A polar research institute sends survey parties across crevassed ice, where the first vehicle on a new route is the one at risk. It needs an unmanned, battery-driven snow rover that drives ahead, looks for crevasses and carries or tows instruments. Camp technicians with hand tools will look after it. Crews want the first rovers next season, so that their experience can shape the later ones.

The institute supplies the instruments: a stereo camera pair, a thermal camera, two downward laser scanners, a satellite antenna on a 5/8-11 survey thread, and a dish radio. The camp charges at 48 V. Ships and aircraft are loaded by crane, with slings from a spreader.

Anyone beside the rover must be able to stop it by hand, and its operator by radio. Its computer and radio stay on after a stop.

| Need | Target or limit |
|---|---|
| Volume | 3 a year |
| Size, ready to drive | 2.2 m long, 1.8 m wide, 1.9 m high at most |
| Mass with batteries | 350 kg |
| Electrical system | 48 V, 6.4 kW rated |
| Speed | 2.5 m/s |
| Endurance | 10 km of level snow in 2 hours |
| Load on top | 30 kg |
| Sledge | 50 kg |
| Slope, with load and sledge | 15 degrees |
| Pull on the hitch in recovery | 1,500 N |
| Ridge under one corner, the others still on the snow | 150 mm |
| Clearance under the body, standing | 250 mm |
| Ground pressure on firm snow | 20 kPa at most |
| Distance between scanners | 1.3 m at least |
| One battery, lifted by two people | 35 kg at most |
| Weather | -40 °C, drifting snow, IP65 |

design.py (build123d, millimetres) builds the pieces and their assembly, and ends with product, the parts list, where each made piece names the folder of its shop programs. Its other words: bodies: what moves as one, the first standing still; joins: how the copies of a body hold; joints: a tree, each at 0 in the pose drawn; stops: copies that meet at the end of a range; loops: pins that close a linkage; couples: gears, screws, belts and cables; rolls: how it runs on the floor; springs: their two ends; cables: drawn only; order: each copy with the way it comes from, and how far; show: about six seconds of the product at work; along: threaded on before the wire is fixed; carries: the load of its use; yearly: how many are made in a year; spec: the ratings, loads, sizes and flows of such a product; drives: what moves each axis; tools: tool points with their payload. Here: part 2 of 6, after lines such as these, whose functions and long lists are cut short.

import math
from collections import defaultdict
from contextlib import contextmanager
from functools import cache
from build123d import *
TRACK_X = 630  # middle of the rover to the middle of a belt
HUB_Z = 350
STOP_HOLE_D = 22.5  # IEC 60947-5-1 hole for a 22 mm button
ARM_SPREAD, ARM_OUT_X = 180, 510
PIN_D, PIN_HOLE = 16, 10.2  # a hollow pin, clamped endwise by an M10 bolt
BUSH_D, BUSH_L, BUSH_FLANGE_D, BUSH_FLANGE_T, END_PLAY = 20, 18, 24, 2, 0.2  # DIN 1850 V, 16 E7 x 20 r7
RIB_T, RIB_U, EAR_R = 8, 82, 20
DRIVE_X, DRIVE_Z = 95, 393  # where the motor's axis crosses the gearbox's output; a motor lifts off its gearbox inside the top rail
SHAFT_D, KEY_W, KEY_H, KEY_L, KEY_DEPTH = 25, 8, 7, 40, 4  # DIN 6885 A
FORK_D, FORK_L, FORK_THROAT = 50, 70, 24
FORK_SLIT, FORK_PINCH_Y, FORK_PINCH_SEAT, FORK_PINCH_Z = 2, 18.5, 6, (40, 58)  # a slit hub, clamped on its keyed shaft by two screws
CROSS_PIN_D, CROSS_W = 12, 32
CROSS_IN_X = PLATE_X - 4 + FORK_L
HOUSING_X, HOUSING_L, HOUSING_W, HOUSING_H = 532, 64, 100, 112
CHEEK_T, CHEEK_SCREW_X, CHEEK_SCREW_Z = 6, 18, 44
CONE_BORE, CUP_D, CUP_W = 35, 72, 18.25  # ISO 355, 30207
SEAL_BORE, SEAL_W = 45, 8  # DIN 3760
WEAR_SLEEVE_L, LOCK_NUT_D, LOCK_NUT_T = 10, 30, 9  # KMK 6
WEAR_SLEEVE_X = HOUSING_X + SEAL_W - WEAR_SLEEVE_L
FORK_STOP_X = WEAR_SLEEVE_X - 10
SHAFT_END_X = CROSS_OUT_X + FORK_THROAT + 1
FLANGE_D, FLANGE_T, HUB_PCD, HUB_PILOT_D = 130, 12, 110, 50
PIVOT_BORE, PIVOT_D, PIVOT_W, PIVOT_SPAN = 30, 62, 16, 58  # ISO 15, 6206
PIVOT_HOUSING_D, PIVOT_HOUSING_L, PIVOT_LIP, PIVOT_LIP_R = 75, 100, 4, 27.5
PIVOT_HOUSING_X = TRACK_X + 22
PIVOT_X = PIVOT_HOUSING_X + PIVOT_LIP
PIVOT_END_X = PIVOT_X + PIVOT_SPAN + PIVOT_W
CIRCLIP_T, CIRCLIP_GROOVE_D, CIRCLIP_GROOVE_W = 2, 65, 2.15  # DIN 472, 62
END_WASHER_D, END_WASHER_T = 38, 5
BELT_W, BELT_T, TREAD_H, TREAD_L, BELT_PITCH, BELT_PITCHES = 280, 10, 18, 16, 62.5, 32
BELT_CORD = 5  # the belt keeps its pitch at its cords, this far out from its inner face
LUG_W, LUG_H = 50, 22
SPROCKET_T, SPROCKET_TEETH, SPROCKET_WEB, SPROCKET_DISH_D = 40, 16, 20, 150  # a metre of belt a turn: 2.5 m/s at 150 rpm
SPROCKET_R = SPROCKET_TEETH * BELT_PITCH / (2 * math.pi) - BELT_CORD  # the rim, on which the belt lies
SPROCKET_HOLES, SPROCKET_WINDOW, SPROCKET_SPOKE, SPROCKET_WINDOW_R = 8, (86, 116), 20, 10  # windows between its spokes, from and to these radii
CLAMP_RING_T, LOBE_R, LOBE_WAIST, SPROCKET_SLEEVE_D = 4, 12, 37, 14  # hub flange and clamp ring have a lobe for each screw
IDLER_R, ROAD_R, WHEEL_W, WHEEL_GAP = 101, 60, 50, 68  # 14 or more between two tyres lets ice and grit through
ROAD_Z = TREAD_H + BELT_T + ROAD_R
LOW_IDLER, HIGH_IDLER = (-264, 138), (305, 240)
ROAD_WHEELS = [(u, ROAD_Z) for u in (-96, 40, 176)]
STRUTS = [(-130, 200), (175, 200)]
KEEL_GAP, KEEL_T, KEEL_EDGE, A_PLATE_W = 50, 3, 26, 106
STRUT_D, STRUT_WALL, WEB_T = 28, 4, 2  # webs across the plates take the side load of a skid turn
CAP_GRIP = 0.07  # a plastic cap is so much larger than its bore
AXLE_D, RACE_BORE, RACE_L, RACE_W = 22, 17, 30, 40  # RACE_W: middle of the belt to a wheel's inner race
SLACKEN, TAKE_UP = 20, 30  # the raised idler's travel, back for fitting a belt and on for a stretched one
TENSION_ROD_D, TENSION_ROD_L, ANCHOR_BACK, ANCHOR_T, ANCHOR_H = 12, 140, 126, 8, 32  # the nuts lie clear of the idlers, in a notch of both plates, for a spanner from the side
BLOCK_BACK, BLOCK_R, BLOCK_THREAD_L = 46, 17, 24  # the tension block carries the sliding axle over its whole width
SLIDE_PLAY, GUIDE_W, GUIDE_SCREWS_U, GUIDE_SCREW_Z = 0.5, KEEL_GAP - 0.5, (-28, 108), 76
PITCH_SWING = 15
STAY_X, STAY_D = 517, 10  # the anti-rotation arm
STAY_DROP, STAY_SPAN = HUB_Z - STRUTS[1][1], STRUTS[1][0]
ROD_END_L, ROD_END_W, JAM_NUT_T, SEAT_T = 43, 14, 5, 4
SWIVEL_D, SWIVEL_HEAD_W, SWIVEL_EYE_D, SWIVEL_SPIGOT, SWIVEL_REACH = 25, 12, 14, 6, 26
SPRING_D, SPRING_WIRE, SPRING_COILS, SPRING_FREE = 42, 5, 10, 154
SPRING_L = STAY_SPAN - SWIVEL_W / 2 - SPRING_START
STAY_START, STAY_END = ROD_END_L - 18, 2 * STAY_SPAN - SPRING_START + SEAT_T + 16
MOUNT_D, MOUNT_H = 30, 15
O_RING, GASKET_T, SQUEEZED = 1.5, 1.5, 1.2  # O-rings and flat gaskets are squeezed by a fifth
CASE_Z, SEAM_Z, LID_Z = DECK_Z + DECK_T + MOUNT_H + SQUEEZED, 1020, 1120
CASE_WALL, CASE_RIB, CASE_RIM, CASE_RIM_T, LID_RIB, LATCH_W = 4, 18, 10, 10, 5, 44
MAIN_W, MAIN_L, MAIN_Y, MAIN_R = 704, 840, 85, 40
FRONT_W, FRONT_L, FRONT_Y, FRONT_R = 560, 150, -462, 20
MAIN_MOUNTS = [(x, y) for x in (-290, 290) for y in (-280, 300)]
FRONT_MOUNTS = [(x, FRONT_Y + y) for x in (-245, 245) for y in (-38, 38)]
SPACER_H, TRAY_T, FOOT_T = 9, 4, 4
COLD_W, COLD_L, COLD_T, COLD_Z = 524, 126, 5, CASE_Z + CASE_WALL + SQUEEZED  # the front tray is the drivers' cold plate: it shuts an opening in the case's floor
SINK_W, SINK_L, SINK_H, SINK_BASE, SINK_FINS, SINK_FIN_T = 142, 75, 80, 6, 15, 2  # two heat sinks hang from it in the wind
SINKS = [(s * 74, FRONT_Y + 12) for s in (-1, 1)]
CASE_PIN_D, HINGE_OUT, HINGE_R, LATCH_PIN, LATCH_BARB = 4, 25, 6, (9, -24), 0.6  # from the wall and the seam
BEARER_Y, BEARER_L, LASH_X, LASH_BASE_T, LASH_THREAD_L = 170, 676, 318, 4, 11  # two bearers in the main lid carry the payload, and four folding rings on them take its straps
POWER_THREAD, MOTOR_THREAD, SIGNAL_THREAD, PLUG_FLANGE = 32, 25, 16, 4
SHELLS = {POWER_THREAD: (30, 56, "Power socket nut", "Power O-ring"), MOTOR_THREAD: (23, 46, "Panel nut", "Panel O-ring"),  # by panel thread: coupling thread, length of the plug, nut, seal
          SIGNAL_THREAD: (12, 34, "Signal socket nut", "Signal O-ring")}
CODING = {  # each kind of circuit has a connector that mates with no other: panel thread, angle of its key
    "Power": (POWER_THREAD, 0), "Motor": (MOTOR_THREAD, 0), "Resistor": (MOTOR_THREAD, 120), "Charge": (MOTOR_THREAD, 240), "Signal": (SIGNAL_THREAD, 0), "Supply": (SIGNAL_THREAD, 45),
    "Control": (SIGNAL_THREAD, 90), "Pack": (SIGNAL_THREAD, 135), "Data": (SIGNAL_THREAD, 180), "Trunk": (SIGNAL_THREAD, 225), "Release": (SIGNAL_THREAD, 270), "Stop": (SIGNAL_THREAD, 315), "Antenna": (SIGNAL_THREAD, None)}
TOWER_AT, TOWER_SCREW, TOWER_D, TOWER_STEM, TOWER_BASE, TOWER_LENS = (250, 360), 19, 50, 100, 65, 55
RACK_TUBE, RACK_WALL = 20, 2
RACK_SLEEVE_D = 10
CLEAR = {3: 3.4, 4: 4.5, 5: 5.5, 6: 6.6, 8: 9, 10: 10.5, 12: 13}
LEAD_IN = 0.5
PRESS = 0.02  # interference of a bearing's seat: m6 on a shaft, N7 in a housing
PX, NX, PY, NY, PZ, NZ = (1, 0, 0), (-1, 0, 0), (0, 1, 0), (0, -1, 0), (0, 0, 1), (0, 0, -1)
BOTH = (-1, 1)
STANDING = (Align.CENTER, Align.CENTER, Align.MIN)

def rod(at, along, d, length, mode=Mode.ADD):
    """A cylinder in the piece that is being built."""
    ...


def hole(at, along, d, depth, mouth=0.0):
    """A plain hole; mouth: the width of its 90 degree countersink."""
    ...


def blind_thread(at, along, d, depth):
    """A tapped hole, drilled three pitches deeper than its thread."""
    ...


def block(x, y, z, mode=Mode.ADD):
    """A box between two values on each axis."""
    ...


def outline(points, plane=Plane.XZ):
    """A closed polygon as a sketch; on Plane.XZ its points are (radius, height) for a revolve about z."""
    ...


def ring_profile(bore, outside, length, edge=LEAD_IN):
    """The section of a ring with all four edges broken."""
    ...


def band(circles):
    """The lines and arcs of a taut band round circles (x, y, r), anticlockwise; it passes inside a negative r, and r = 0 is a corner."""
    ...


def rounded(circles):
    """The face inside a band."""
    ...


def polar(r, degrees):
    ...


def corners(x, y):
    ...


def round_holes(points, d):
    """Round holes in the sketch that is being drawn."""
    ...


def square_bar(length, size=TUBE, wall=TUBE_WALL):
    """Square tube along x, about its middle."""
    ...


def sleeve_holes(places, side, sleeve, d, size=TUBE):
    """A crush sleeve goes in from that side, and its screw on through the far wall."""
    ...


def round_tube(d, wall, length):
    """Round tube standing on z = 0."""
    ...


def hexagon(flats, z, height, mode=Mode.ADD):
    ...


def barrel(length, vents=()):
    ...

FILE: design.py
def make_gearbox_output():
    shoulder, end = CROSS_IN_X - FORK_L - DRIVE_X, CROSS_IN_X - FORK_THROAT - 1 - DRIVE_X
    with BuildPart() as output:
        revolve(outline([(-34.9, 0), (-34.9, 45), (55.1, 45), (55.1, 17.5), (shoulder, 17.5), (shoulder, SHAFT_D / 2), (end - 1, SHAFT_D / 2), (end, SHAFT_D / 2 - 1), (end, 0)]), Axis.X)
        block((shoulder + 2.5, shoulder + 2.5 + KEY_L), (-KEY_W / 2, KEY_W / 2), (0, SHAFT_D / 2 - KEY_DEPTH + KEY_H))
    return output.part


# ================================================================ telescopic Cardan shaft; each part lies along +z from the middle of its cross
SPLINE_W, SLEEVE_L, SPLINE_L = 22, 130, 122
KEY_TOP = SHAFT_D / 2 - KEY_DEPTH + KEY_H


def fork_ears(axis):
    """A fork's head, with its two eyes on that axis."""
    eye = Vector(axis)
    rod(-eye * FORK_D / 2, eye, 24, FORK_D)
    with Locations(Plane(origin=(0, 0, 0), x_dir=eye, z_dir=PZ)):
        Box(FORK_D, 24, FORK_THROAT, align=STANDING)
        Box(CROSS_W + 0.1, FORK_D, 2 * FORK_THROAT, mode=Mode.SUBTRACT)
    hole(-eye * FORK_D / 2, eye, CROSS_PIN_D + 0.06, FORK_D)
    Cylinder(FORK_D / 2, 4 * FORK_THROAT, mode=Mode.INTERSECT)


def make_cardan_fork():
    with BuildPart() as fork:
        fork_ears(PY)
        rod((0, 0, FORK_THROAT), PZ, FORK_D, FORK_L - FORK_THROAT)
        hole((0, 0, FORK_L), NZ, SHAFT_D, FORK_L - FORK_THROAT, mouth=SHAFT_D + 1)
        block((0, KEY_TOP + 0.3), (-KEY_W / 2, KEY_W / 2), (FORK_THROAT, FORK_L), Mode.SUBTRACT)
        block((-FORK_SLIT / 2, FORK_SLIT / 2), (0, FORK_D), (FORK_THROAT + 6, FORK_L), Mode.SUBTRACT)
        for z in FORK_PINCH_Z:
            hole((0, FORK_PINCH_Y, z), PX, 6, FORK_D / 2)
            hole((0, FORK_PINCH_Y, z), NX, CLEAR[6], FORK_D / 2)
            hole((-FORK_PINCH_SEAT, FORK_PINCH_Y, z), NX, 10.5, FORK_D / 2)
    return fork.part


def make_cardan_cross():
    with BuildPart() as cross:
        for axis in (Vector(PX), Vector(PY)):
            rod(-axis * CROSS_W / 2, axis, CROSS_PIN_D + 4, CROSS_W)
            rod(-axis * (FORK_D / 2 - 1), axis, CROSS_PIN_D, FORK_D - 2)
        Box(20, 20, 18)
    return cross.part


def make_cardan_sleeve():
    with BuildPart() as sleeve:
        fork_ears(PX)
        revolve(outline([(0, FORK_THROAT), (FORK_D / 2, FORK_THROAT), (FORK_D / 2, 34), (19, 42), (19, SLEEVE_L), (0, SLEEVE_L)]), Axis.Z)
        block((-SPLINE_W / 2 - 0.05, SPLINE_W / 2 + 0.05), (-SPLINE_W / 2 - 0.05, SPLINE_W / 2 + 0.05), (50, SLEEVE_L), Mode.SUBTRACT)
    return sleeve.part


def make_cardan_spline():
    with BuildPart() as spline:
        fork_ears(PX)
        revolve(outline([(0, FORK_THROAT), (FORK_D / 2, FORK_THROAT), (FORK_D / 2, 34), (17, 44), (0, 44)]), Axis.Z)
        block((-SPLINE_W / 2, SPLINE_W / 2), (-SPLINE_W / 2, SPLINE_W / 2), (44, SPLINE_L))
    return spline.part


# ================================================================ upright and hub
TAIL_R, TAIL_THREAD_L = 16, 26
CUP_CLIP_T, CUP_GROOVE_D, CUP_GROOVE_W = 2.5, 75, 2.65  # DIN 472, 72
CUP_GROOVES = [SEAL_W + CUP_W + CUP_CLIP_T - CUP_GROOVE_W, HOUSING_L - SEAL_W - CUP_W - CUP_CLIP_T]
CHEEK_SCREWS = corners(CHEEK_SCREW_X, CHEEK_SCREW_Z)
CHEEK_THREAD_L = 16


def make_axle_housing():
    """z runs outward from its inner face; +x points down to the tail that anchors the anti-rotation arm."""
    x, y = HOUSING_H / 2, HOUSING_W / 2
    with BuildPart() as housing:
        with BuildSketch():
            add(rounded([(-x + 4, -y + 4, 4), (x - 4, -y + 4, 4), (x + 14, -TAIL_R - 20, -14), (STAY_DROP, 0, TAIL_R), (x + 14, TAIL_R + 20, -14), (x - 4, y - 4, 4), (-x + 4, y - 4, 4)]))
        extrude(amount=HOUSING_L)
        for z, way in ((0, PZ), (HOUSING_L, NZ)):
            hole((0, 0, z), way, CUP_SEAT, HOUSING_L, mouth=CUP_SEAT + 2 * LEAD_IN)
        for z in CUP_GROOVES:
            hole((0, 0, z), PZ, CUP_GROOVE_D, CUP_GROOVE_W)
        blind_thread((STAY_DROP, 0, 0), PZ, 10, TAIL_THREAD_L)
        for s in BOTH:
            for along, up in CHEEK_SCREWS:
                blind_thread((up, s * y, HOUSING_L / 2 + along), (0, -s, 0), 8, CHEEK_THREAD_L)
    return housing.part


def make_cheek():
    """About the middle of the axle housing; +x is outward, +y up."""
    ear, half, x, y = ARM_OUT_X - HOUSING_X - HOUSING_L / 2, ARM_SPREAD / 2, HOUSING_L / 2 - 10, HOUSING_H / 2 - 10
    with BuildPart() as cheek:
        with BuildSketch():
            add(rounded([(ear, -half, EAR_R), (x, -y, 10), (x, y, 10), (ear, half, EAR_R), (ear - 16, 0, -32)]))
            round_holes(CHEEK_SCREWS, CLEAR[8])
            round_holes([(ear, -half), (ear, half)], PIN_HOLE)
        extrude(amount=CHEEK_T / 2, both=True)
    return cheek.part


SPROCKET_X = TRACK_X - SPROCKET_T / 2
CONE_STOP_X = HOUSING_X + HOUSING_L - SEAL_W
HUB_SCREWS = [polar(HUB_PCD / 2, 45 + 90 * k) for k in range(4)]
LOBE_BAY_R = 30
KEY_X, KEYWAY_W = (SHAFT_END_X + FORK_STOP_X) / 2, KEY_W - PRESS  # P9
STUB_END_X, STUB_THREAD_L = PIVOT_END_X - 0.5, 28
CONE_SEAT, CUP_SEAT = CONE_BORE + PRESS, CUP_D - PRESS
STUB_SEAT, PIVOT_SEAT = PIVOT_BORE + 0.015, PIVOT_D + 0.02  # the pivot bearings' inner rings turn under the load and are pressed, m5; the outer rings stand and slide in, H7
HUB_SHAFT = [(0, SHAFT_END_X), (SHAFT_D / 2 - 1, SHAFT_END_X), (SHAFT_D / 2, SHAFT_END_X + 1), (SHAFT_D / 2, FORK_STOP_X),  # Cardan fork
             (LOCK_NUT_D / 2 - 1, FORK_STOP_X), (LOCK_NUT_D / 2, FORK_STOP_X + 1), (LOCK_NUT_D / 2, WEAR_SLEEVE_X + 1),  # M30 x 1.5
             (LOCK_NUT_D / 2 - 1.2, WEAR_SLEEVE_X + 1), (LOCK_NUT_D / 2 - 1.2, WEAR_SLEEVE_X + 4),  # thread relief
             (CONE_BORE / 2 - 1, WEAR_SLEEVE_X + 4), (CONE_SEAT / 2, WEAR_SLEEVE_X + 5), (CONE_SEAT / 2, CONE_STOP_X),  # both cones, m6
             (SEAL_BORE / 2 - 1, CONE_STOP_X), (SEAL_BORE / 2, CONE_STOP_X + 1), (SEAL_BORE / 2, SPROCKET_X - FLANGE_T),  # seal land
             (FLANGE_D / 2 - 1, SPROCKET_X - FLANGE_T), (FLANGE_D / 2, SPROCKET_X - FLANGE_T + 1), (FLANGE_D / 2, SPROCKET_X - 1), (FLANGE_D / 2 - 1, SPROCKET_X),
             (HUB_PILOT_D / 2 - 0.05, SPROCKET_X), (HUB_PILOT_D / 2 - 0.05, SPROCKET_X + SPROCKET_WEB + CLAMP_RING_T), (HUB_PILOT_D / 2 - 1, SPROCKET_X + SPROCKET_WEB + CLAMP_RING_T + 1),
             (19, SPROCKET_X + SPROCKET_WEB + CLAMP_RING_T + 1), (19, PIVOT_X), (STUB_SEAT / 2, PIVOT_X), (STUB_SEAT / 2, STUB_END_X - 1), (STUB_SEAT / 2 - 1, STUB_END_X), (0, STUB_END_X)]  # pivot bearings


def lobed(r):
    """The plan of the hub's flange and of the clamp ring: a lobe of that radius round each screw."""
    return rounded([circle for k, screw in enumerate(HUB_SCREWS) for circle in ((*screw, r), (*polar(LOBE_WAIST + LOBE_BAY_R, 90 + 90 * k), -LOBE_BAY_R))])


def make_hub_shaft():
    """z is the rover's x; the keyway faces +x."""
    with BuildPart() as shaft:
        revolve(outline(HUB_SHAFT), Axis.Z)
        with BuildSketch(Plane.XY.offset(SPROCKET_X)):
            Circle(FLANGE_D)
            add(lobed(LOBE_R), mode=Mode.SUBTRACT)
        extrude(amount=-FLANGE_T, mode=Mode.SUBTRACT)
        blind_thread((0, 0, STUB_END_X), NZ, 12, STUB_THREAD_L)
        for x, y in HUB_SCREWS:
            hole((x, y, SPROCKET_X), NZ, 10, FLANGE_T)
        with BuildSketch(Plane.YZ.offset(SHAFT_D / 2 - KEY_DEPTH)):
            with Locations((0, KEY_X)):
                SlotOverall(KEY_L, KEYWAY_W, rotation=90)
        extrude(amount=KEY_H, mode=Mode.SUBTRACT)
    return shaft.part


def make_key():
    with BuildPart() as key:
        with BuildSketch():
            SlotOverall(KEY_L, KEY_W)
        extrude(amount=KEY_H)
    return key.part


def make_taper_cone():
    """With its rollers; its wide end on z = 0."""
    with BuildPart() as cone:
        revolve(outline([(CONE_BORE / 2, 0), (25, 0), (25, 3.25), (32.5, 3.25), (29, 17), (CONE_BORE / 2, 17)]), Axis.Z)
    return cone.part


def make_taper_cup():
    with BuildPart() as cup:
        revolve(outline([(32.55, 3.25), (CUP_D / 2, 3.25), (CUP_D / 2, CUP_W - LEAD_IN), (CUP_D / 2 - LEAD_IN, CUP_W), (29.05, CUP_W), (29.05, 17)]), Axis.Z)
    return cup.part


def make_hub_seal():
    lip, seat = SEAL_BORE / 2 - 0.3, CUP_D / 2 + 0.1  # as moulded
    with BuildPart() as seal:
        revolve(outline([(lip, 0), (seat, 0), (seat, SEAL_W), (seat - 2, SEAL_W), (seat - 2, 2), (lip + 3, 2), (lip + 3, 6), (lip, 6)]), Axis.Z)
    return seal.part


WEAR_SLEEVE = ring_profile(CONE_BORE + 0.06, SEAL_BORE, WEAR_SLEEVE_L)


def make_wear_sleeve():
    with BuildPart() as sleeve:
        revolve(outline(WEAR_SLEEVE), Axis.Z)
    return sleeve.part


def make_hub_nut():
    with BuildPart() as nut:
        revolve(outline(ring_profile(LOCK_NUT_D, 45, LOCK_NUT_T)), Axis.Z)
        with PolarLocations(22.5, 4):
            Box(4, 5, 2 * LOCK_NUT_T, mode=Mode.SUBTRACT)
    return nut.part


# ================================================================ sprocket, belt and wheels
BELT_WHEELS = [(0, HUB_Z, SPROCKET_R), (*LOW_IDLER, IDLER_R), *((*at, ROAD_R) for at in ROAD_WHEELS), (*HIGH_IDLER, IDLER_R)]
BELT_PATH = Wire(band([(u, z, r + BELT_CORD) for u, z, r in BELT_WHEELS]))


def sprocket_window():
    """Between two spokes, about +x."""
    (near, far), r, half = SPROCKET_WINDOW, SPROCKET_WINDOW_R, 180 / SPROCKET_HOLES
    corner = lambda radius, s: (*polar(radius, s * (half - math.degrees(math.asin((SPROCKET_SPOKE / 2 + r) / radius)))), r)
    return rounded([corner(near + r, -1), corner(far - r, -1), corner(far - r, 1), corner(near + r, 1)])


def make_sprocket():
    """z runs outward from its inner face; a gap between two teeth faces +x."""
    gap = rounded([(SPROCKET_R - LUG_H + 9.5, 0, 13), (SPROCKET_R + 10, 0, 18)])
    with BuildPart() as sprocket:
        with BuildSketch():
            Circle(SPROCKET_R)
            with PolarLocations(0, SPROCKET_TEETH):
                add(gap, mode=Mode.SUBTRACT)
            with PolarLocations(0, SPROCKET_HOLES):  # they let the snow out
                add(sprocket_window(), mode=Mode.SUBTRACT)
            round_holes(HUB_SCREWS, SPROCKET_SLEEVE_D)
            Circle(HUB_PILOT_D / 2, mode=Mode.SUBTRACT)
        extrude(amount=SPROCKET_T)
        hole((0, 0, SPROCKET_WEB), PZ, SPROCKET_DISH_D, SPROCKET_T)
    return sprocket.part


SPROCKET_SLEEVE = ring_profile(CLEAR[10], SPROCKET_SLEEVE_D + CAP_GRIP, SPROCKET_WEB, 0.3)


def make_sprocket_sleeve():
    """The screws clamp through it, so that the plastic's creep can't loosen them."""
    with BuildPart() as sleeve:
        revolve(outline(SPROCKET_SLEEVE), Axis.Z)
    return sleeve.part


def make_clamp_ring():
    with BuildPart() as ring:
        with BuildSketch():
            add(lobed(LOBE_R))
            Circle(HUB_PILOT_D / 2 + 0.25, mode=Mode.SUBTRACT)
            round_holes(HUB_SCREWS, CLEAR[10])
        extrude(amount=CLAMP_RING_T)
    return ring.part


def belt_stations():
    """The place on the belt's inner face and its heading at each pitch of its cords, from the top of the sprocket."""
    start = BELT_PATH.param_at_point((0, HUB_Z + SPROCKET_R + BELT_CORD, 0))
    for k in range(BELT_PITCHES):
        at = (start + k / BELT_PITCHES) % 1
        along = BELT_PATH.tangent_at(at)
        yield k, BELT_PATH.position_at(at) + Vector(-along.Y, along.X) * BELT_CORD, along


def make_belt():
    """In the track unit's u and z; staggered cleats outside, which fall away to the edges, and one row of drive lugs inside."""
    root, crown, edge = BELT_T - 3, BELT_T + TREAD_H, BELT_W / 2
    middle_cleat = [(-84, root), (84, root), (76, crown), (-76, crown)]
    side_cleats = [[(s * 22, root), (s * edge, root), (s * edge, BELT_T + 5), (s * 90, crown), (s * 28, crown)] for s in BOTH]
    edge_blocks = [[(s * 104, root), (s * edge, root), (s * edge, BELT_T + 5), (s * 108, crown - 5)] for s in BOTH]
    lugs = []
    for k, at, along in belt_stations():
        for cleat in side_cleats if k % 2 else [middle_cleat, *edge_blocks]:
            lugs.append(Solid.extrude(outline(cleat, Plane(at - along * TREAD_L / 2, x_dir=NZ, z_dir=-along)).face(), along * TREAD_L))
        lugs.append(Solid.extrude(outline([(-12.5, 3), (12.5, 3), (6.5, -LUG_H), (-6.5, -LUG_H)], Plane(at + Vector(0, 0, LUG_W / 2), x_dir=along, z_dir=NZ)).face(), Vector(0, 0, -LUG_W)))
    with BuildPart() as belt:
        with BuildSketch():
            add(rounded([(u, z, r + BELT_T) for u, z, r in BELT_WHEELS]))
            add(rounded(BELT_WHEELS), mode=Mode.SUBTRACT)
        extrude(amount=edge, both=True)
        add(lugs)
    return belt.part


RACE_D, RACE_SUNK = 26, RACE_W - WHEEL_GAP / 2
WHEEL_HUB_R, WHEEL_HUB_W, WHEEL_MOUTH_D = 24, WHEEL_W - 2, 34


def spoked_wheel(r, spokes):
    """A rubber tyre on a spoked core, with its bearing; z runs away from the keel."""
    rim, hub, mouth = r - 16, WHEEL_HUB_R, WHEEL_MOUTH_D / 2
    with BuildPart() as wheel:
        revolve(outline([(RACE_D / 2 + 0.05, RACE_SUNK), (17, RACE_SUNK), (21, 0), (hub, 0), (hub, 18), (rim, 18), (rim + 2, 0), (r - 4, 0), (r, 4), (r, WHEEL_W - 4), (r - 4, WHEEL_W), (rim + 2, WHEEL_W),
                         (rim, 26), (hub, 26), (hub, WHEEL_HUB_W), (mouth, WHEEL_HUB_W), (mouth, RACE_SUNK + RACE_L - 1), (RACE_D / 2 + 0.05, RACE_SUNK + RACE_L - 1)]), Axis.Z)
        with Locations((0, 0, 4)), PolarLocations((rim + hub) / 2 + 1, spokes):
            Box(rim - hub + 4, 5, WHEEL_W - 9, align=STANDING)
    return wheel.part


def make_wheel_cap():
    """It is pushed into a wheel's hub, over the axle's bolt."""
    plug = (WHEEL_MOUTH_D + CAP_GRIP) / 2
    with BuildPart() as cap:
        revolve(outline([(0, 4), (18, 4), (WHEEL_HUB_R, 1.5), (WHEEL_HUB_R, 0), (plug, 0), (plug, -6), (plug - 1, -7), (plug - 2, -7), (plug - 2, 2), (0, 2)]), Axis.Z)
    return cap.part


def make_idler():
    return spoked_wheel(IDLER_R, 12)


def make_road_wheel():
    return spoked_wheel(ROAD_R, 12)


def wheel_race():
    with BuildPart() as race:
        round_tube(RACE_D, (RACE_D - RACE_BORE) / 2, RACE_L)
    return race.part


def make_idler_race():
    return wheel_race()


def make_road_wheel_race():
    return wheel_race()


# ================================================================ track frame: S355, MIG welded; its plates are drawn in u and z
FIXED_AXLES = [LOW_IDLER, *ROAD_WHEELS]
SLOT_BACK, SLOT_FRONT = ((HIGH_IDLER[0] + u, HIGH_IDLER[1]) for u in (-SLACKEN, TAKE_UP))
ANCHOR_U = HIGH_IDLER[0] - ANCHOR_BACK
KEEL_UNDERSIDE = [(*LOW_IDLER, KEEL_EDGE), *((*at, KEEL_EDGE) for at in ROAD_WHEELS), (*SLOT_FRONT, KEEL_EDGE + 2)]
WELD_GAP = 0.3


PIVOT_EDGE = PIVOT_HOUSING_D / 2 + 12
NUT_NOTCH = [(ANCHOR_U + u, HIGH_IDLER[1] + z, 10) for u, z in ((11, -8), (30, -8), (70, 120), (11, 120))]
LEG_WEBS = [((0, HUB_Z, PIVOT_HOUSING_D), (*at, STRUT_D)) for at in STRUTS]  # each runs between two tubes: u, z, diameter
KEEL_WEBS = [((*STRUTS[0], STRUT_D), (*at, AXLE_D)) for at in (LOW_IDLER, ROAD_WHEELS[0])] + [((*STRUTS[1], STRUT_D), (*ROAD_WHEELS[2], AXLE_D))]


def keel_holes():
    round_holes(FIXED_AXLES, AXLE_D + WELD_GAP)
    round_holes(STRUTS, STRUT_D + WELD_GAP)
    round_holes([(u, GUIDE_SCREW_Z) for u in GUIDE_SCREWS_U], CLEAR[6])
    add([rounded([(*end, (AXLE_D + SLIDE_PLAY) / 2) for end in (SLOT_BACK, SLOT_FRONT)]), rounded(NUT_NOTCH)], mode=Mode.SUBTRACT)


def make_keel_plate():
    with BuildPart() as plate:
        with BuildSketch():
            add(rounded([*KEEL_UNDERSIDE, (ANCHOR_U - 10, HIGH_IDLER[1], KEEL_EDGE + 2), (70, 190, -50), (-30, 190, -50), (*STRUTS[0], KEEL_EDGE + 2)]))
            keel_holes()
        extrude(amount=KEEL_T / 2, both=True)
    return plate.part


def make_main_plate():
    with BuildPart() as plate:
        with BuildSketch():
            add(rounded([*KEEL_UNDERSIDE, (190, 318, -50), (0, HUB_Z, PIVOT_EDGE), (-180, 260, -40)]))
            add(rounded([(-62, 152, 18), (112, 152, 18), (112, 190, 18), (4, 272, 18), (-70, 196, 18)]), mode=Mode.SUBTRACT)
            round_holes([(0, HUB_Z)], PIVOT_HOUSING_D + WELD_GAP)
            keel_holes()
        extrude(amount=KEEL_T / 2, both=True)
    return plate.part


def make_a_plate():
    with BuildPart() as plate:
        with BuildSketch():
            add(rounded([(*STRUTS[0], KEEL_EDGE - 4), (*STRUTS[1], KEEL_EDGE - 4), (0, HUB_Z, PIVOT_EDGE)]))
            add(rounded([(-60, 214, 12), (96, 214, 12), (4, 284, 12)]), mode=Mode.SUBTRACT)
            round_holes([(0, HUB_Z)], PIVOT_HOUSING_D + WELD_GAP)
            round_holes(STRUTS, STRUT_D + WELD_GAP)
        extrude(amount=KEEL_T / 2, both=True)
    return plate.part


def web_length(ends):
    (*a, a_d), (*b, b_d) = ends
    return math.floor(10 * (math.dist(a, b) - (a_d + b_d) / 2)) / 10


def web(ends, width):
    """Its corners are clipped, to clear the tubes' welds and to let water out."""
    with BuildPart() as plate:
        with BuildSketch() as plan:
            Rectangle(web_length(ends), width)
            chamfer(plan.vertices(), 5)
        extrude(amount=WEB_T / 2, both=True)
    return plate.part


LEG_WEB_W = A_PLATE_W - KEEL_GAP / 2 - KEEL_T


def make_short_leg_web():
    return web(LEG_WEBS[0], LEG_WEB_W)


def make_long_leg_web():
    return web(LEG_WEBS[1], LEG_WEB_W)


def make_idler_web():
    return web(KEEL_WEBS[0], KEEL_GAP)


def make_heel_web():
    return web(KEEL_WEBS[1], KEEL_GAP)


def make_toe_web():
    return web(KEEL_WEBS[2], KEEL_GAP)


STRUT_END_X = TRACK_X + A_PLATE_W + KEEL_T + 5
STRUT_L = STRUT_END_X - (TRACK_X - KEEL_GAP / 2 - KEEL_T - 5)
SWIVEL_STRUT_L = STRUT_END_X - (STAY_X + SWIVEL_REACH + END_PLAY + BUSH_FLANGE_T)


def make_strut():
    with BuildPart() as strut:
        round_tube(STRUT_D, STRUT_WALL, STRUT_L)
    return strut.part


def make_swivel_strut():
    return barrel(SWIVEL_STRUT_L)


def pivot_housing_profile(bore=PIVOT_SEAT):
    outside, groove, lip = PIVOT_HOUSING_D / 2, PIVOT_END_X - PIVOT_HOUSING_X, PIVOT_LIP_R
    return [(lip, 0), (outside - 1, 0), (outside, 1), (outside, PIVOT_HOUSING_L - 1), (outside - 1, PIVOT_HOUSING_L), (PIVOT_D / 2 + 1, PIVOT_HOUSING_L), (bore / 2, PIVOT_HOUSING_L - 1 - (PIVOT_D - bore) / 2),
            (bore / 2, groove + CIRCLIP_GROOVE_W), (CIRCLIP_GROOVE_D / 2, groove + CIRCLIP_GROOVE_W), (CIRCLIP_GROOVE_D / 2, groove), (bore / 2, groove), (bore / 2, PIVOT_LIP), (lip, PIVOT_LIP)]


def make_pivot_housing():
    with BuildPart() as housing:
        revolve(outline(pivot_housing_profile()), Axis.Z)
    return housing.part


def make_pivot_inner_ring():
    with BuildPart() as ring:
        revolve(outline(ring_profile(PIVOT_BORE, 40, PIVOT_W, 0.3)), Axis.Z)
    return ring.part


def make_pivot_outer_ring():
    with BuildPart() as ring:
        revolve(outline(ring_profile(40.1, PIVOT_D, PIVOT_W, 0.3)), Axis.Z)
    return ring.part


PIVOT_SPACER = ring_profile(PIVOT_BORE + 0.2, 38, PIVOT_SPAN - PIVOT_W)
OUTER_SPACER = ring_profile(2 * PIVOT_LIP_R, PIVOT_D - 0.2, PIVOT_SPAN - PIVOT_W - 0.1)  # a little shorter, so that the pair has no preload
END_WASHER = ring_profile(CLEAR[12], END_WASHER_D, END_WASHER_T)


def make_pivot_spacer():
    with BuildPart() as spacer:
        revolve(outline(PIVOT_SPACER), Axis.Z)
    return spacer.part


def make_outer_spacer():
    with BuildPart() as spacer:
        revolve(outline(OUTER_SPACER), Axis.Z)
    return spacer.part


def make_end_washer():
    with BuildPart() as washer:
        revolve(outline(END_WASHER), Axis.Z)
    return washer.part


def circlip(d, t):
    with BuildPart() as clip:
        round_tube(d, 5, t)
        block((0, d), (-7, 7), (0, t), Mode.SUBTRACT)
    return clip.part


def make_pivot_circlip():
    return circlip(CIRCLIP_GROOVE_D, CIRCLIP_T)


def make_cup_circlip():
    return circlip(CUP_GROOVE_D, CUP_CLIP_T)


def make_hub_cap():
    plug = (PIVOT_D + CAP_GRIP) / 2
    with BuildPart() as cap:
        revolve(outline([(0, 5), (28, 5), (36, 2), (36, 0), (plug, 0), (plug, -9), (plug - 1, -10), (28, -10), (28, 1), (0, 2)]), Axis.Z)
    return cap.part


def make_strut_cap():
    plug = (STRUT_D - 2 * STRUT_WALL + CAP_GRIP) / 2
    with BuildPart() as cap:
        revolve(outline([(0, 2), (STRUT_D / 2 - 1.5, 2), (STRUT_D / 2, 0.5), (STRUT_D / 2, 0), (plug, 0), (plug, -9), (plug - 1, -10), (plug - 2, -10), (plug - 2, 0), (0, 0)]), Axis.Z)
    return cap.part


AXLE_END, AXLE_THREAD_L = RACE_W + RACE_L - 0.5, 24
SLIDE_W = KEEL_GAP / 2 + KEEL_T + SLIDE_PLAY


def axle_profile(shoulder):
    seat = (RACE_BORE - 0.03) / 2
    half = [(AXLE_D / 2, shoulder - LEAD_IN), (AXLE_D / 2 - LEAD_IN, shoulder), (seat, shoulder), (seat, AXLE_END - LEAD_IN), (seat - LEAD_IN, AXLE_END), (0, AXLE_END)]
    return [(r, -z) for r, z in half[::-1]] + half


def make_axle():
    with BuildPart() as axle:
        revolve(outline(axle_profile(RACE_W)), Axis.Z)
        for s in BOTH:
            blind_thread((0, 0, s * AXLE_END), (0, 0, -s), 10, AXLE_THREAD_L)
    return axle.part


def make_sliding_axle():
    with BuildPart() as axle:
        revolve(outline(axle_profile(SLIDE_W)), Axis.Z)
        for s in BOTH:
            blind_thread((0, 0, s * AXLE_END), (0, 0, -s), 10, AXLE_THREAD_L)
    return axle.part


BLOCK_W, BLOCK_BORE = KEEL_GAP - 2 * SLIDE_PLAY, AXLE_D + 0.1
ROD_TIP = BLOCK_BACK - BLOCK_THREAD_L + 4  # behind the axle


def make_tension_block():
    """About the sliding axle; the rod goes into its back, toward -x."""
    with BuildPart() as carrier:
        with BuildSketch():
            add(rounded([(0, 0, BLOCK_R), (2 - BLOCK_BACK, 10, 2), (2 - BLOCK_BACK, -10, 2)]))
        extrude(amount=BLOCK_W / 2, both=True)
        hole((0, 0, BLOCK_W / 2), NZ, BLOCK_BORE, BLOCK_W, mouth=BLOCK_BORE + 2 * LEAD_IN)
        blind_thread((-BLOCK_BACK, 0, 0), PX, TENSION_ROD_D, BLOCK_THREAD_L)
    return carrier.part


SLIDE_COLLAR = [(RACE_BORE / 2 + 0.1, 0), (19.5, 0), (20, 0.5), (20, 3.5), (12, 3.5), (12, RACE_W - SLIDE_W), (RACE_BORE / 2 + 0.1, RACE_W - SLIDE_W)]


def make_slide_collar():
    with BuildPart() as collar:
        revolve(outline(SLIDE_COLLAR), Axis.Z)
    return collar.part


def make_tension_anchor():
    with BuildPart() as anchor:
        with BuildSketch():
            Rectangle(KEEL_GAP, ANCHOR_H)
            Circle(CLEAR[TENSION_ROD_D] / 2, mode=Mode.SUBTRACT)
        extrude(amount=ANCHOR_T)
    return anchor.part


def make_belt_guide():
    """It runs just over the drive lugs, and clears the middle axle."""
    (back, _), (middle, _), (front, _) = ROAD_WHEELS
    sole, top = ROAD_Z - ROAD_R + LUG_H + 3, GUIDE_SCREW_Z + 14
    with BuildPart() as guide:
        with BuildSketch():
            add(rounded([(back + 28, sole + 15, 15), (middle, sole + 15, 15), (front - 28, sole + 15, 15), (front - 38, top - 8, 8), (middle + 28, top - 8, 8), (middle, ROAD_Z, -18), (middle - 28, top - 8, 8), (back + 38, top - 8, 8)]))
            round_holes([(u, GUIDE_SCREW_Z) for u in GUIDE_SCREWS_U], 6)
        extrude(amount=GUIDE_W / 2, both=True)
    return guide.part


# ================================================================ anti-rotation arm
def stay_length(pitch):
    """From the rod end to the swivel, with the unit's raised end pitched up by so many degrees."""
    c, s = polar(1, pitch)
    return math.hypot(STAY_SPAN * c + STAY_DROP * s, STAY_SPAN * s - STAY_DROP * c + STAY_DROP)


STAY_PULL, STAY_PUSH = stay_length(PITCH_SWING) - STAY_SPAN, STAY_SPAN - stay_length(-PITCH_SWING)
STAY_THREAD_L = 30
STAY_ROD = [(0, STAY_START), (STAY_D / 2 - 1, STAY_START), (STAY_D / 2, STAY_START + 1), (STAY_D / 2, STAY_END - 1), (STAY_D / 2 - 1, STAY_END), (0, STAY_END)]
SEAT_D, SEAT_BORE = SPRING_D - 2 * SPRING_WIRE - 2, 10.5
SEAT_L = SEAT_T + SPRING_L - SWIVEL_SPIGOT - max(STAY_PULL, STAY_PUSH)
SPRING_SEAT = [(SEAT_BORE / 2, 0), (SPRING_D / 2 - 0.5, 0), (SPRING_D / 2, 0.5), (SPRING_D / 2, SEAT_T), (SEAT_D / 2, SEAT_T), (SEAT_D / 2, SEAT_L - 2), (SEAT_D / 2 - 2, SEAT_L), (SEAT_BORE / 2, SEAT_L)]
SWIVEL_SHANK_D, SWIVEL_CLIP_Z, SWIVEL_FLATS_Z = PIN_D - 0.02, STRUT_END_X + BUSH_FLANGE_T + END_PLAY - STAY_X, SPRING_D / 2 + 1
SWIVEL = [(0, -SWIVEL_D / 2), (SWIVEL_D / 2 - 1, -SWIVEL_D / 2), (SWIVEL_D / 2, 1 - SWIVEL_D / 2), (SWIVEL_D / 2, SWIVEL_REACH), (SWIVEL_SHANK_D / 2, SWIVEL_REACH), (SWIVEL_SHANK_D / 2, SWIVEL_CLIP_Z - 0.5),
          (SWIVEL_SHANK_D / 2 - 0.5, SWIVEL_CLIP_Z), (0, SWIVEL_CLIP_Z)]
SWIVEL_THREAD_L = 24
SWIVEL_PILOT_R, SWIVEL_PILOT_L = (SWIVEL_EYE_D + CAP_GRIP) / 2, SWIVEL_HEAD_W / 2 - 0.5
SWIVEL_BUSH = [(STAY_D / 2 + 0.1, -SWIVEL_PILOT_L), (SWIVEL_PILOT_R - 0.5, -SWIVEL_PILOT_L), (SWIVEL_PILOT_R, 0.5 - SWIVEL_PILOT_L), (SWIVEL_PILOT_R, 0), (SPRING_D / 2, 0), (SPRING_D / 2, SEAT_T),
               (SEAT_D / 2, SEAT_T), (SEAT_D / 2, SEAT_T + SWIVEL_SPIGOT - 1), (SEAT_D / 2 - 1, SEAT_T + SWIVEL_SPIGOT), (STAY_D / 2 + 0.1, SEAT_T + SWIVEL_SPIGOT)]
STAY_SPACER = ring_profile(CLEAR[10], 18, HOUSING_X - STAY_X - ROD_END_W / 2)


def make_swivel_bush():
    """The rod slides in it, a spring stands on its flange, and its spigot is the stop."""
    with BuildPart() as bush:
        revolve(outline(SWIVEL_BUSH), Axis.Z)
    return bush.part


def make_stay_spacer():
    with BuildPart() as spacer:
        revolve(outline(STAY_SPACER), Axis.Z)
    return spacer.part


def make_stay_rod():
    with BuildPart() as stay:
        revolve(outline(STAY_ROD), Axis.Z)
    return stay.part


def make_spring_seat():
    with BuildPart() as seat:
        revolve(outline(SPRING_SEAT), Axis.Z)
    return seat.part

def make_stay_spring():
    with BuildPart() as spring:
        round_tube(SPRING_D, SPRING_WIRE, SPRING_L)
    return spring.part


def make_swivel():
    """Its shank turns in two bronze bushes in the track frame's strut; the rod passes its head along x."""
    with BuildPart() as swivel:
        revolve(outline(SWIVEL), Axis.Z)
        for s in BOTH:
            block((s * SWIVEL_HEAD_W / 2, s * SWIVEL_D), (-SWIVEL_D, SWIVEL_D), (-SWIVEL_D, SWIVEL_FLATS_Z), Mode.SUBTRACT)
        hole((SWIVEL_HEAD_W / 2, 0, 0), NX, SWIVEL_EYE_D, SWIVEL_HEAD_W)
        blind_thread((0, 0, SWIVEL_CLIP_Z), NZ, 10, SWIVEL_THREAD_L)
    return swivel.part


def make_rod_end():
    """ISO 12240-4 series K; its eye is on y, its shank along +z."""
    with BuildPart() as end:
        rod((0, -5.25, 0), PY, 28, 10.5)
        rod((0, 0, 12), PZ, 15, ROD_END_L - 12)
        hexagon(17, ROD_END_L - 7, 7)
        hole((0, -8, 0), PY, 19.1, 16)
        hole((0, 0, ROD_END_L), NZ, STAY_D, 22)
    return end.part


def make_rod_end_ball():
    with BuildPart() as ball:
        revolve(outline([(5, -ROD_END_W / 2), (6.5, -ROD_END_W / 2), (9.5, -5), (9.5, 5), (6.5, ROD_END_W / 2), (5, ROD_END_W / 2)]), Axis.Z)
    return ball.part


# ================================================================ cases; each stands on z = 0 about its middle
BASE_H, LID_H = SEAM_Z - CASE_Z, LID_Z - SEAM_Z
MAIN_STATIONS = [*(((s, 0, 0), y) for s in BOTH for y in (-300, -100, 100, 300)), *(((0, s, 0), x) for s in BOTH for x in (-180, 180))]  # pairs of ribs: wall, place along it
FRONT_STATIONS = [*(((s, 0, 0), 0) for s in BOTH), *(((0, s, 0), k * x) for s, x in ((-1, 152), (1, 75)) for k in BOTH)]  # the latches open beside the camera box, and between the main case's
HINGE_WALL = PX  # its stations are hinges, all the others latches
MAIN_HANDLES = [*(((s, 0, 0), y) for s in BOTH for y in (-200, 200)), (PY, 0)]
MAIN_PORTS = {  # wall, place along it, height, kind
    "supply": (NX, -357, 60, "Supply"), "trunk": (NX, -357, 95, "Trunk"), "radio": (NX, -357, 130, "Antenna"), "right pack": (NX, 357, 60, "Pack"),
    "control": (PX, -357, 60, "Control"), "satellite": (PX, -357, 95, "Antenna"), "stop": (PX, -357, 130, "Stop"), "left pack": (PX, 357, 60, "Pack"), "head": (PY, -70, 60, "Data"), "dish": (PY, 70, 60, "Data")}
FRONT_PORTS = {"charge": (NY, 207, 72, "Charge"), "release": (NX, 26, 48, "Release"), "resistor": (PX, 26, 48, "Resistor"), "right link": (NX, 0, 140, "Supply"), "left link": (PX, 0, 140, "Control"),
               **{f"{side} {name}": (wall, *port) for side, wall in (("right", NX), ("left", PX)) for name, *port in (
                   ("pack", -26, 48, "Power"), ("front power", -26, 97, "Motor"), ("rear power", 26, 97, "Motor"), ("front signal", -36, 140, "Signal"), ("rear signal", 36, 140, "Signal"))}}
STOPS_AT = {"right": (PY, -270, 185), "left": (PY, 270, 185), "hatch": (PX, 0, 185), "side": (NX, 0, 185)}  # the stop buttons, high on the main case, which houses their contacts; the front one has its own box on the rack
ISOLATOR_AT, BREATHER_AT = (NY, 207, 145), (NX, 0, 90)
CASE_PIN_L = LATCH_W + 20
TONGUE, GROOVE_W, GROOVE_H, CORD_H = 3, 3.4, 6, 4.1  # the tongue squeezes the sponge cord by a good quarter


def on_wall(width, length, wall, along, z):
    """A point on a case's outer wall."""
    return Vector(wall[0] * width / 2, along, z) if wall[0] else Vector(along, wall[1] * length / 2, z)


def across(width, length, wall, along, z):
    """The plane of a rib at that point of a wall: x out of the case, y up."""
    return Plane(on_wall(width, length, wall, along, z), x_dir=wall, z_dir=Vector(wall).cross(Vector(PZ)))


def knuckle(plane, thickness):
    with BuildSketch(plane) as lug:
        Polygon((CASE_RIM - 2, -CASE_RIM_T), (CASE_RIB, -CASE_RIM_T), (HINGE_OUT + HINGE_R - 1, -3), (HINGE_OUT, 0), (CASE_RIM - 2, 0), align=None)
        with Locations((HINGE_OUT, 0)):
            Circle(HINGE_R)
    extrude(lug.sketch, thickness / 2, both=True)


def case_fittings(width, length, height, stations, lid):
    """The hinges' knuckles, the holes for the pins, and on a lid the bead over which each latch snaps."""
    for wall, along in stations:
        seam = across(width, length, wall, along, height)
        if wall == HINGE_WALL:
            for offset, thickness in [(0, LATCH_W + 3)] if lid else [(s * (LATCH_W / 2 + 6), 8) for s in BOTH]:
                knuckle(seam.offset(offset), thickness)
        elif lid:
            extrude(outline([(CASE_RIM - 4, -CASE_RIM_T), (CASE_RIM - 3, -CASE_RIM_T - LATCH_BARB), (CASE_RIM, -CASE_RIM_T)], seam), LATCH_W / 2, both=True)
        if wall == HINGE_WALL or not lid:
            pin = (HINGE_OUT, 0) if wall == HINGE_WALL else LATCH_PIN
            hole(seam.from_local_coords((*pin, -CASE_PIN_L / 2)), seam.z_dir, CASE_PIN_D + (0.3 if lid else -CAP_GRIP), CASE_PIN_L)


def flipped(stations):
    """As they lie on a lid that is on its back."""
    return [((wall[0], -wall[1], 0), -along if wall[0] else along) for wall, along in stations]


def case_shell(width, length, r, height, stations, rib_from):
    """An open tub with its rim and its pairs of ribs; rib_from gives the height at which the ribs of a wall begin."""
    with BuildPart() as shell:
        with BuildSketch():
            RectangleRounded(width, length, r)
        extrude(amount=height)
        fillet(shell.faces().sort_by(Axis.Z)[0].edges(), 12)
        with BuildSketch(Plane.XY.offset(height - CASE_RIM_T)):
            RectangleRounded(width + 2 * CASE_RIM, length + 2 * CASE_RIM, r + CASE_RIM)
        extrude(amount=CASE_RIM_T)
        ribs = []
        for wall, along in stations:
            foot = rib_from(wall)
            for s in BOTH:
                side = across(width, length, wall, along + s * (LATCH_W / 2 + 6), 0)
                ribs.append(extrude(outline([(-2, foot), (8, foot), (CASE_RIB, foot + 30), (CASE_RIB, height), (-2, height)], side), 4, both=True, mode=Mode.PRIVATE))
        add(ribs)
    with BuildPart() as room:
        with BuildSketch(Plane.XY.offset(CASE_WALL)):
            RectangleRounded(width - 2 * CASE_WALL, length - 2 * CASE_WALL, r - CASE_WALL)
        extrude(amount=height)
        fillet(room.faces().sort_by(Axis.Z)[0].edges(), 12 - CASE_WALL)
    return shell.part - room.part


def case_seam(width, length, r, z, wide, high, mode=Mode.ADD):
    """The tongue on a base, the groove in a lid, or the cord seal in that groove."""
    with BuildSketch(Plane.XY.offset(z)) as seam:
        RectangleRounded(width + 6 + wide, length + 6 + wide, r + 3 + wide / 2)
        RectangleRounded(width + 6 - wide, length + 6 - wide, r + 3 - wide / 2, mode=Mode.SUBTRACT)
    extrude(seam.sketch, high, mode=mode)


def case_openings(width, length, middle, ports, mounts):
    for wall, along, z, kind in ports.values():
        hole(on_wall(width, length, wall, along, z), -Vector(wall), CODING[kind][0] + 0.5, CASE_WALL)
    for x, y in mounts:
        hole((x, y - middle, 0), PZ, CLEAR[6], CASE_WALL)


def make_main_case():
    with BuildPart() as case:
        add(case_shell(MAIN_W, MAIN_L, MAIN_R, BASE_H, MAIN_STATIONS, lambda wall: 14))
        case_seam(MAIN_W, MAIN_L, MAIN_R, BASE_H, TONGUE, TONGUE)
        for wall, along in MAIN_HANDLES:
            with Locations(Plane(on_wall(MAIN_W, MAIN_L, wall, along, 165), x_dir=PZ, z_dir=wall)):
                Box(64, 116, 16, align=STANDING)
                with Locations((10, 0, 0)):
                    Box(48, 88, 16, align=STANDING, mode=Mode.SUBTRACT)
        case_fittings(MAIN_W, MAIN_L, BASE_H, MAIN_STATIONS, lid=False)
        case_openings(MAIN_W, MAIN_L, MAIN_Y, MAIN_PORTS, MAIN_MOUNTS)
        for wall, along, z in STOPS_AT.values():
            hole(on_wall(MAIN_W, MAIN_L, wall, along, z), -Vector(wall), STOP_HOLE_D, CASE_WALL)
        hole(on_wall(MAIN_W, MAIN_L, *BREATHER_AT), PX, SIGNAL_THREAD + 0.5, CASE_WALL)
    return case.part


COLD_SCREWS = [(x, FRONT_Y + s * (COLD_L / 2 - 7)) for x in range(-160, 161, 80) for s in BOTH]
SINK_PITCH = (SINK_W - SINK_FIN_T) / (SINK_FINS - 1)
SINK_SCREWS = corners(3.5 * SINK_PITCH, SINK_L / 2 - 10)


def sink_opening():
    """In the rover's x and y."""
    x, y = SINKS[1]
    return rounded([(i * (x + SINK_W / 2 - 1), y + j * (SINK_L / 2 - 1), 3) for i, j in ((-1, -1), (1, -1), (1, 1), (-1, 1))])


def make_front_case():
    with BuildPart() as case:
        add(case_shell(FRONT_W, FRONT_L, FRONT_R, BASE_H, FRONT_STATIONS, lambda wall: 165 if wall[0] else 14))
        case_seam(FRONT_W, FRONT_L, FRONT_R, BASE_H, TONGUE, TONGUE)
        case_fittings(FRONT_W, FRONT_L, BASE_H, FRONT_STATIONS, lid=False)
        case_openings(FRONT_W, FRONT_L, FRONT_Y, FRONT_PORTS, FRONT_MOUNTS)
        extrude(Pos(0, -FRONT_Y) * sink_opening(), CASE_WALL, dir=PZ, mode=Mode.SUBTRACT)
        for x, y in COLD_SCREWS:
            hole((x, y - FRONT_Y, 0), PZ, CLEAR[4], CASE_WALL)
        hole(on_wall(FRONT_W, FRONT_L, *ISOLATOR_AT), PY, STOP_HOLE_D, CASE_WALL)
    return case.part


def make_main_lid():
    """It lies on its back."""
    x, y = TOWER_AT[0], MAIN_Y - TOWER_AT[1]
    with BuildPart() as lid:
        add(case_shell(MAIN_W, MAIN_L, MAIN_R, LID_H, flipped(MAIN_STATIONS), lambda wall: 14))
        case_seam(MAIN_W, MAIN_L, MAIN_R, LID_H - GROOVE_H, GROOVE_W, GROOVE_H, Mode.SUBTRACT)
        for rib in (-180, -60, 60, 180):
            block((rib - 20, rib + 20), (40 - MAIN_L / 2, MAIN_L / 2 - 40), (-LID_RIB, 0))
        case_fittings(MAIN_W, MAIN_L, LID_H, flipped(MAIN_STATIONS), lid=True)
        for at in corners(LASH_X, BEARER_Y):
            hole((*at, 0), PZ, CLEAR[6], CASE_WALL)
        hole((x, y, 0), PZ, 14, CASE_WALL)
        for dx, dy in corners(TOWER_SCREW, TOWER_SCREW):
            hole((x + dx, y + dy, 0), PZ, CLEAR[4], CASE_WALL)
    return lid.part


def make_front_lid():
    with BuildPart() as lid:
        add(case_shell(FRONT_W, FRONT_L, FRONT_R, LID_H, flipped(FRONT_STATIONS), lambda wall: 14))
        case_seam(FRONT_W, FRONT_L, FRONT_R, LID_H - GROOVE_H, GROOVE_W, GROOVE_H, Mode.SUBTRACT)
        for rib in (-180, -60, 60, 180):
            block((rib - 20, rib + 20), (20 - FRONT_L / 2, FRONT_L / 2 - 20), (-LID_RIB, 0))
        case_fittings(FRONT_W, FRONT_L, LID_H, flipped(FRONT_STATIONS), lid=True)
    return lid.part


def make_main_seal():
    with BuildPart() as seal:
        case_seam(MAIN_W, MAIN_L, MAIN_R, LID_H - GROOVE_H, GROOVE_W, CORD_H)
    return seal.part


def make_front_seal():
    with BuildPart() as seal:
        case_seam(FRONT_W, FRONT_L, FRONT_R, LID_H - GROOVE_H, GROOVE_W, CORD_H)
    return seal.part


def make_latch():
    """About the seam on the case's wall. It turns on a pin between two ribs of the base and snaps over the lid's bead; a press on its tail throws it open."""
    grip, back, (pin_x, pin_z) = CASE_RIM_T, CASE_RIM + 0.5, LATCH_PIN
    with BuildPart() as latch:
        extrude(outline([(2, grip + 1), (3.5, grip), (CASE_RIM - 4, grip), (CASE_RIM - 3, grip + LATCH_BARB), (back, grip + LATCH_BARB), (back, pin_z + 9), (pin_x - 5, pin_z + 3), (pin_x - 5, pin_z - 3), (back + 2, pin_z - 10),
                         (back + 3, -52), (CASE_RIB, -56), (back + 4, grip + 2), (back + 1, grip + 4), (2, grip + 4)]), LATCH_W / 2, both=True)
        hole((pin_x, -LATCH_W / 2, pin_z), PY, CASE_PIN_D + 0.1, LATCH_W)
    return latch.part


def make_case_pin():
    with BuildPart() as pin:
        revolve(outline([(0, -CASE_PIN_L / 2), (1, -CASE_PIN_L / 2), (CASE_PIN_D / 2, 1 - CASE_PIN_L / 2), (CASE_PIN_D / 2, CASE_PIN_L / 2), (0, CASE_PIN_L / 2)]), Axis.Z)
    return pin.part


def make_lid_bearer():
    with BuildPart() as bearer:
        square_bar(BEARER_L, RACK_TUBE, RACK_WALL)
        sleeve_holes((-LASH_X, LASH_X), NZ, RACK_SLEEVE_D, 6, RACK_TUBE)
    return bearer.part


def make_lashing_ring():
    """Its screw comes from inside the lid, into a blind thread; its rim sets the sealing washer's squeeze."""
    with BuildPart() as ring:
        with BuildSketch():
            add(rounded([(0, 0, MOUNT_D / 2 + 3), (44, 0, 22)]))
            add(rounded([(30, -7, 8), (52, 0, 8), (30, 7, 8)]), mode=Mode.SUBTRACT)
        extrude(amount=LASH_BASE_T)
        rod((17, -17, LASH_BASE_T), PY, 7, 34)
        rod((0, 0, 0), PZ, 16, LASH_THREAD_L + 2)
        hole((0, 0, 0), PZ, MOUNT_D + 1, SQUEEZED)
        hole((0, 0, 0), PZ, 6, LASH_THREAD_L)
    return ring.part


def make_case_mount():
    with BuildPart() as mount:
        revolve(outline([(0, -10), (3, -10), (3, 0), (MOUNT_D / 2, 0), (MOUNT_D / 2, MOUNT_H), (3, MOUNT_H), (3, MOUNT_H - 10), (0, MOUNT_H - 10)]), Axis.Z)
    return mount.part


def make_mount_gasket():
    with BuildPart() as gasket:
        round_tube(MOUNT_D, (MOUNT_D - CLEAR[6]) / 2, GASKET_T)
    return gasket.part


TRAY_SPACER = ring_profile(6.5, 20, SPACER_H)


def make_tray_spacer():
    with BuildPart() as spacer:
        revolve(outline(TRAY_SPACER), Axis.Z)
    return spacer.part


SOCKET_TAIL, SOCKET_NOSE, SOCKET_WELL = 16, 12, 6


def o_ring_groove(thread, way):
    """In the face on z = 0, round a thread."""
    revolve(outline([(thread / 2 + r, way * z) for r, z in ((0.3, 0), (2.3, 0), (2.3, SQUEEZED), (0.3, SQUEEZED))]), Axis.Z, mode=Mode.SUBTRACT)


def coding_key(kind, z, width, mode):
    """The rib in a socket's well, or the groove for it in a plug's insert; a coaxial pair has a pin and its hole instead."""
    thread, angle = CODING[kind]
    if angle is None:
        rod((0, 0, z), PZ, width, SOCKET_WELL, mode)
    else:
        with Locations(Location((*polar(SHELLS[thread][0] / 2 - 2.5, angle), z), (0, 0, angle))):
            Box(width + 0.5, width, SOCKET_WELL, align=STANDING, mode=mode)


def make_socket(kind):
    """Its flange stands on the wall at z = 0."""
    thread, top = CODING[kind][0], PLUG_FLANGE + SOCKET_NOSE
    with BuildPart() as socket:
        hexagon(thread + 9, 0, PLUG_FLANGE)
        o_ring_groove(thread, 1)
        rod((0, 0, 0), NZ, thread, SOCKET_TAIL)
        rod((0, 0, PLUG_FLANGE), PZ, SHELLS[thread][0], SOCKET_NOSE)
        hole((0, 0, top), NZ, SHELLS[thread][0] - 4, SOCKET_WELL)
        coding_key(kind, top - SOCKET_WELL, 1.5, Mode.ADD)
    return socket.part


def make_plug(kind):
    thread = CODING[kind][0]
    r, nose, length, tip = thread / 2 + 3.5, SHELLS[thread][0] / 2, SHELLS[thread][1], SOCKET_NOSE - SOCKET_WELL
    with BuildPart() as plug:
        revolve(outline([(nose, 1), (r, 1), (r, 17), (r - 2, 18), (r - 2, length - 10), (r - 5, length), (0, length), (0, tip + 0.5), (nose - 2.2, tip + 0.5), (nose - 2.2, SOCKET_NOSE), (nose, SOCKET_NOSE)]), Axis.Z)
        coding_key(kind, tip, 1.9, Mode.SUBTRACT)
    return plug.part


def socket_cap(thread):
    r, nose = thread / 2 + 5.5, SHELLS[thread][0] / 2
    with BuildPart() as cap:
        revolve(outline([(nose, 1), (r, 1), (r, 18), (r - 3, 21), (0, 21), (0, SOCKET_NOSE), (nose, SOCKET_NOSE)]), Axis.Z)
    return cap.part


def panel_nut(thread):
    with BuildPart() as nut:
        hexagon(thread + 6, 0, 5)
        hole((0, 0, 0), PZ, thread, 5)
    return nut.part


def make_charge_cap():
    return socket_cap(MOTOR_THREAD)


def make_release_cap():
    return socket_cap(SIGNAL_THREAD)


def make_panel_nut():
    return panel_nut(MOTOR_THREAD)


def make_power_socket_nut():
    return panel_nut(POWER_THREAD)


def make_signal_socket_nut():
    return panel_nut(SIGNAL_THREAD)


def make_switch_nut():
    return panel_nut(22)


ISOLATOR_L, ISOLATOR_SQUARE, BUTTON_L = 38, 8, 40
ISOLATOR_STUDS = {use: polar(13, angle) for use, angle in (("left", -30), ("out", 90), ("right", 210))}


def make_isolator():
    """Its shoulder lies on the wall's inside at z = 0."""
    with BuildPart() as isolator:
        revolve(outline([(0, -ISOLATOR_L + 8), (22, -ISOLATOR_L + 8), (22, 0), (11, 0), (11, 12), (0, 12)]), Axis.Z)
        block((-ISOLATOR_SQUARE / 2, ISOLATOR_SQUARE / 2), (-ISOLATOR_SQUARE / 2, ISOLATOR_SQUARE / 2), (12, 22))
        o_ring_groove(MOTOR_THREAD, -1)
        for x, y in ISOLATOR_STUDS.values():
            rod((x, y, 8 - ISOLATOR_L), NZ, 14, 8)
    return isolator.part


def make_isolator_knob():
    with BuildPart() as knob:
        rod((0, 0, 0), PZ, 44, 8)
        block((-6, 6), (-21, 21), (8, 20))
        Box(ISOLATOR_SQUARE - 0.1, ISOLATOR_SQUARE - 0.1, 9, align=STANDING, mode=Mode.SUBTRACT)
    return knob.part


def make_stop_button():
    with BuildPart() as button:
        revolve(outline([(0, -BUTTON_L), (9, -BUTTON_L), (9, -16), (11, -16), (11, 0), (17, 0), (17, 12), (10, 12), (10, 18), (20, 18), (20, 25), (14, 30), (0, 32)]), Axis.Z)
        o_ring_groove(MOTOR_THREAD, 1)
    return button.part


# ================================================================ electrics inside the cases
MAIN_DEVICES = {  # width, length, height, sockets on top, places in the rover's x and y
    "Computer": (250, 190, 76, "host supply inertial radio satellite network", [(-140, -160)]),
    "Network switch": (150, 90, 36, "computer trunk supply head dish", [(170, -215)]),
    "Satellite receiver": (120, 70, 32, "data supply antenna", [(170, -85)]),
    "Radio receiver": (110, 60, 30, "antenna data stop supply", [(170, 30)]),
    "Inertial unit": (50, 46, 26, "data", [(20, -10)]),
    "Safety relay": (90, 70, 80, "board buttons out supply radio", [(10, 115)]),
    "Main converter": (190, 110, 46, "aux board in computer trunk relay switch mats", [(170, 200)]),
    "Aux converter": (130, 80, 38, "in satellite radio", [(-170, 230)]),
    "Case heater": (60, 50, 44, "supply", [(-10, 250)]),
    "Heater controller": (70, 60, 34, "right supply left", [(40, -150)])}
FRONT_DEVICES = {
    "Servo driver": (48, 100, 100, "motor supply bus encoder torque", [(x, FRONT_Y) for x in (-106, -54, 54, 106)]),
    "Contactor": (52, 52, 58, "out in coil precharge", [(-195, FRONT_Y + 24)]),
    "Precharge resistor": (44, 22, 20, "stop coil leads", [(-195, FRONT_Y - 39)]),
    "Fuse block": (34, 100, 40, "aux 4 chopper 3 charge 2 in 1 live", [(-150, FRONT_Y)]),
    "Main fuse": (22, 100, 30, "in out", [(s * 14, FRONT_Y) for s in BOTH]),
    "Brake chopper": (36, 100, 50, "resistor supply", [(152, FRONT_Y)]),
    "Terminal block": (32, 100, 30, "torque link stop release 1 4 2 3", [(190, FRONT_Y)])}
COPY_NAMES = {"Servo driver": [f"{corner} driver" for corner in ("front right", "rear right", "rear left", "front left")], "Main fuse": ["right fuse", "left fuse"]}
DEVICES = {**MAIN_DEVICES, **FRONT_DEVICES}
TAB, STUB_D, STUB_H = 12, 12, 8


def device_screws(name):
    width, length = DEVICES[name][:2]
    return corners(width / 2 - 15, (length + TAB) / 2) if width > 125 else [(0, s * (length + TAB) / 2) for s in BOTH]
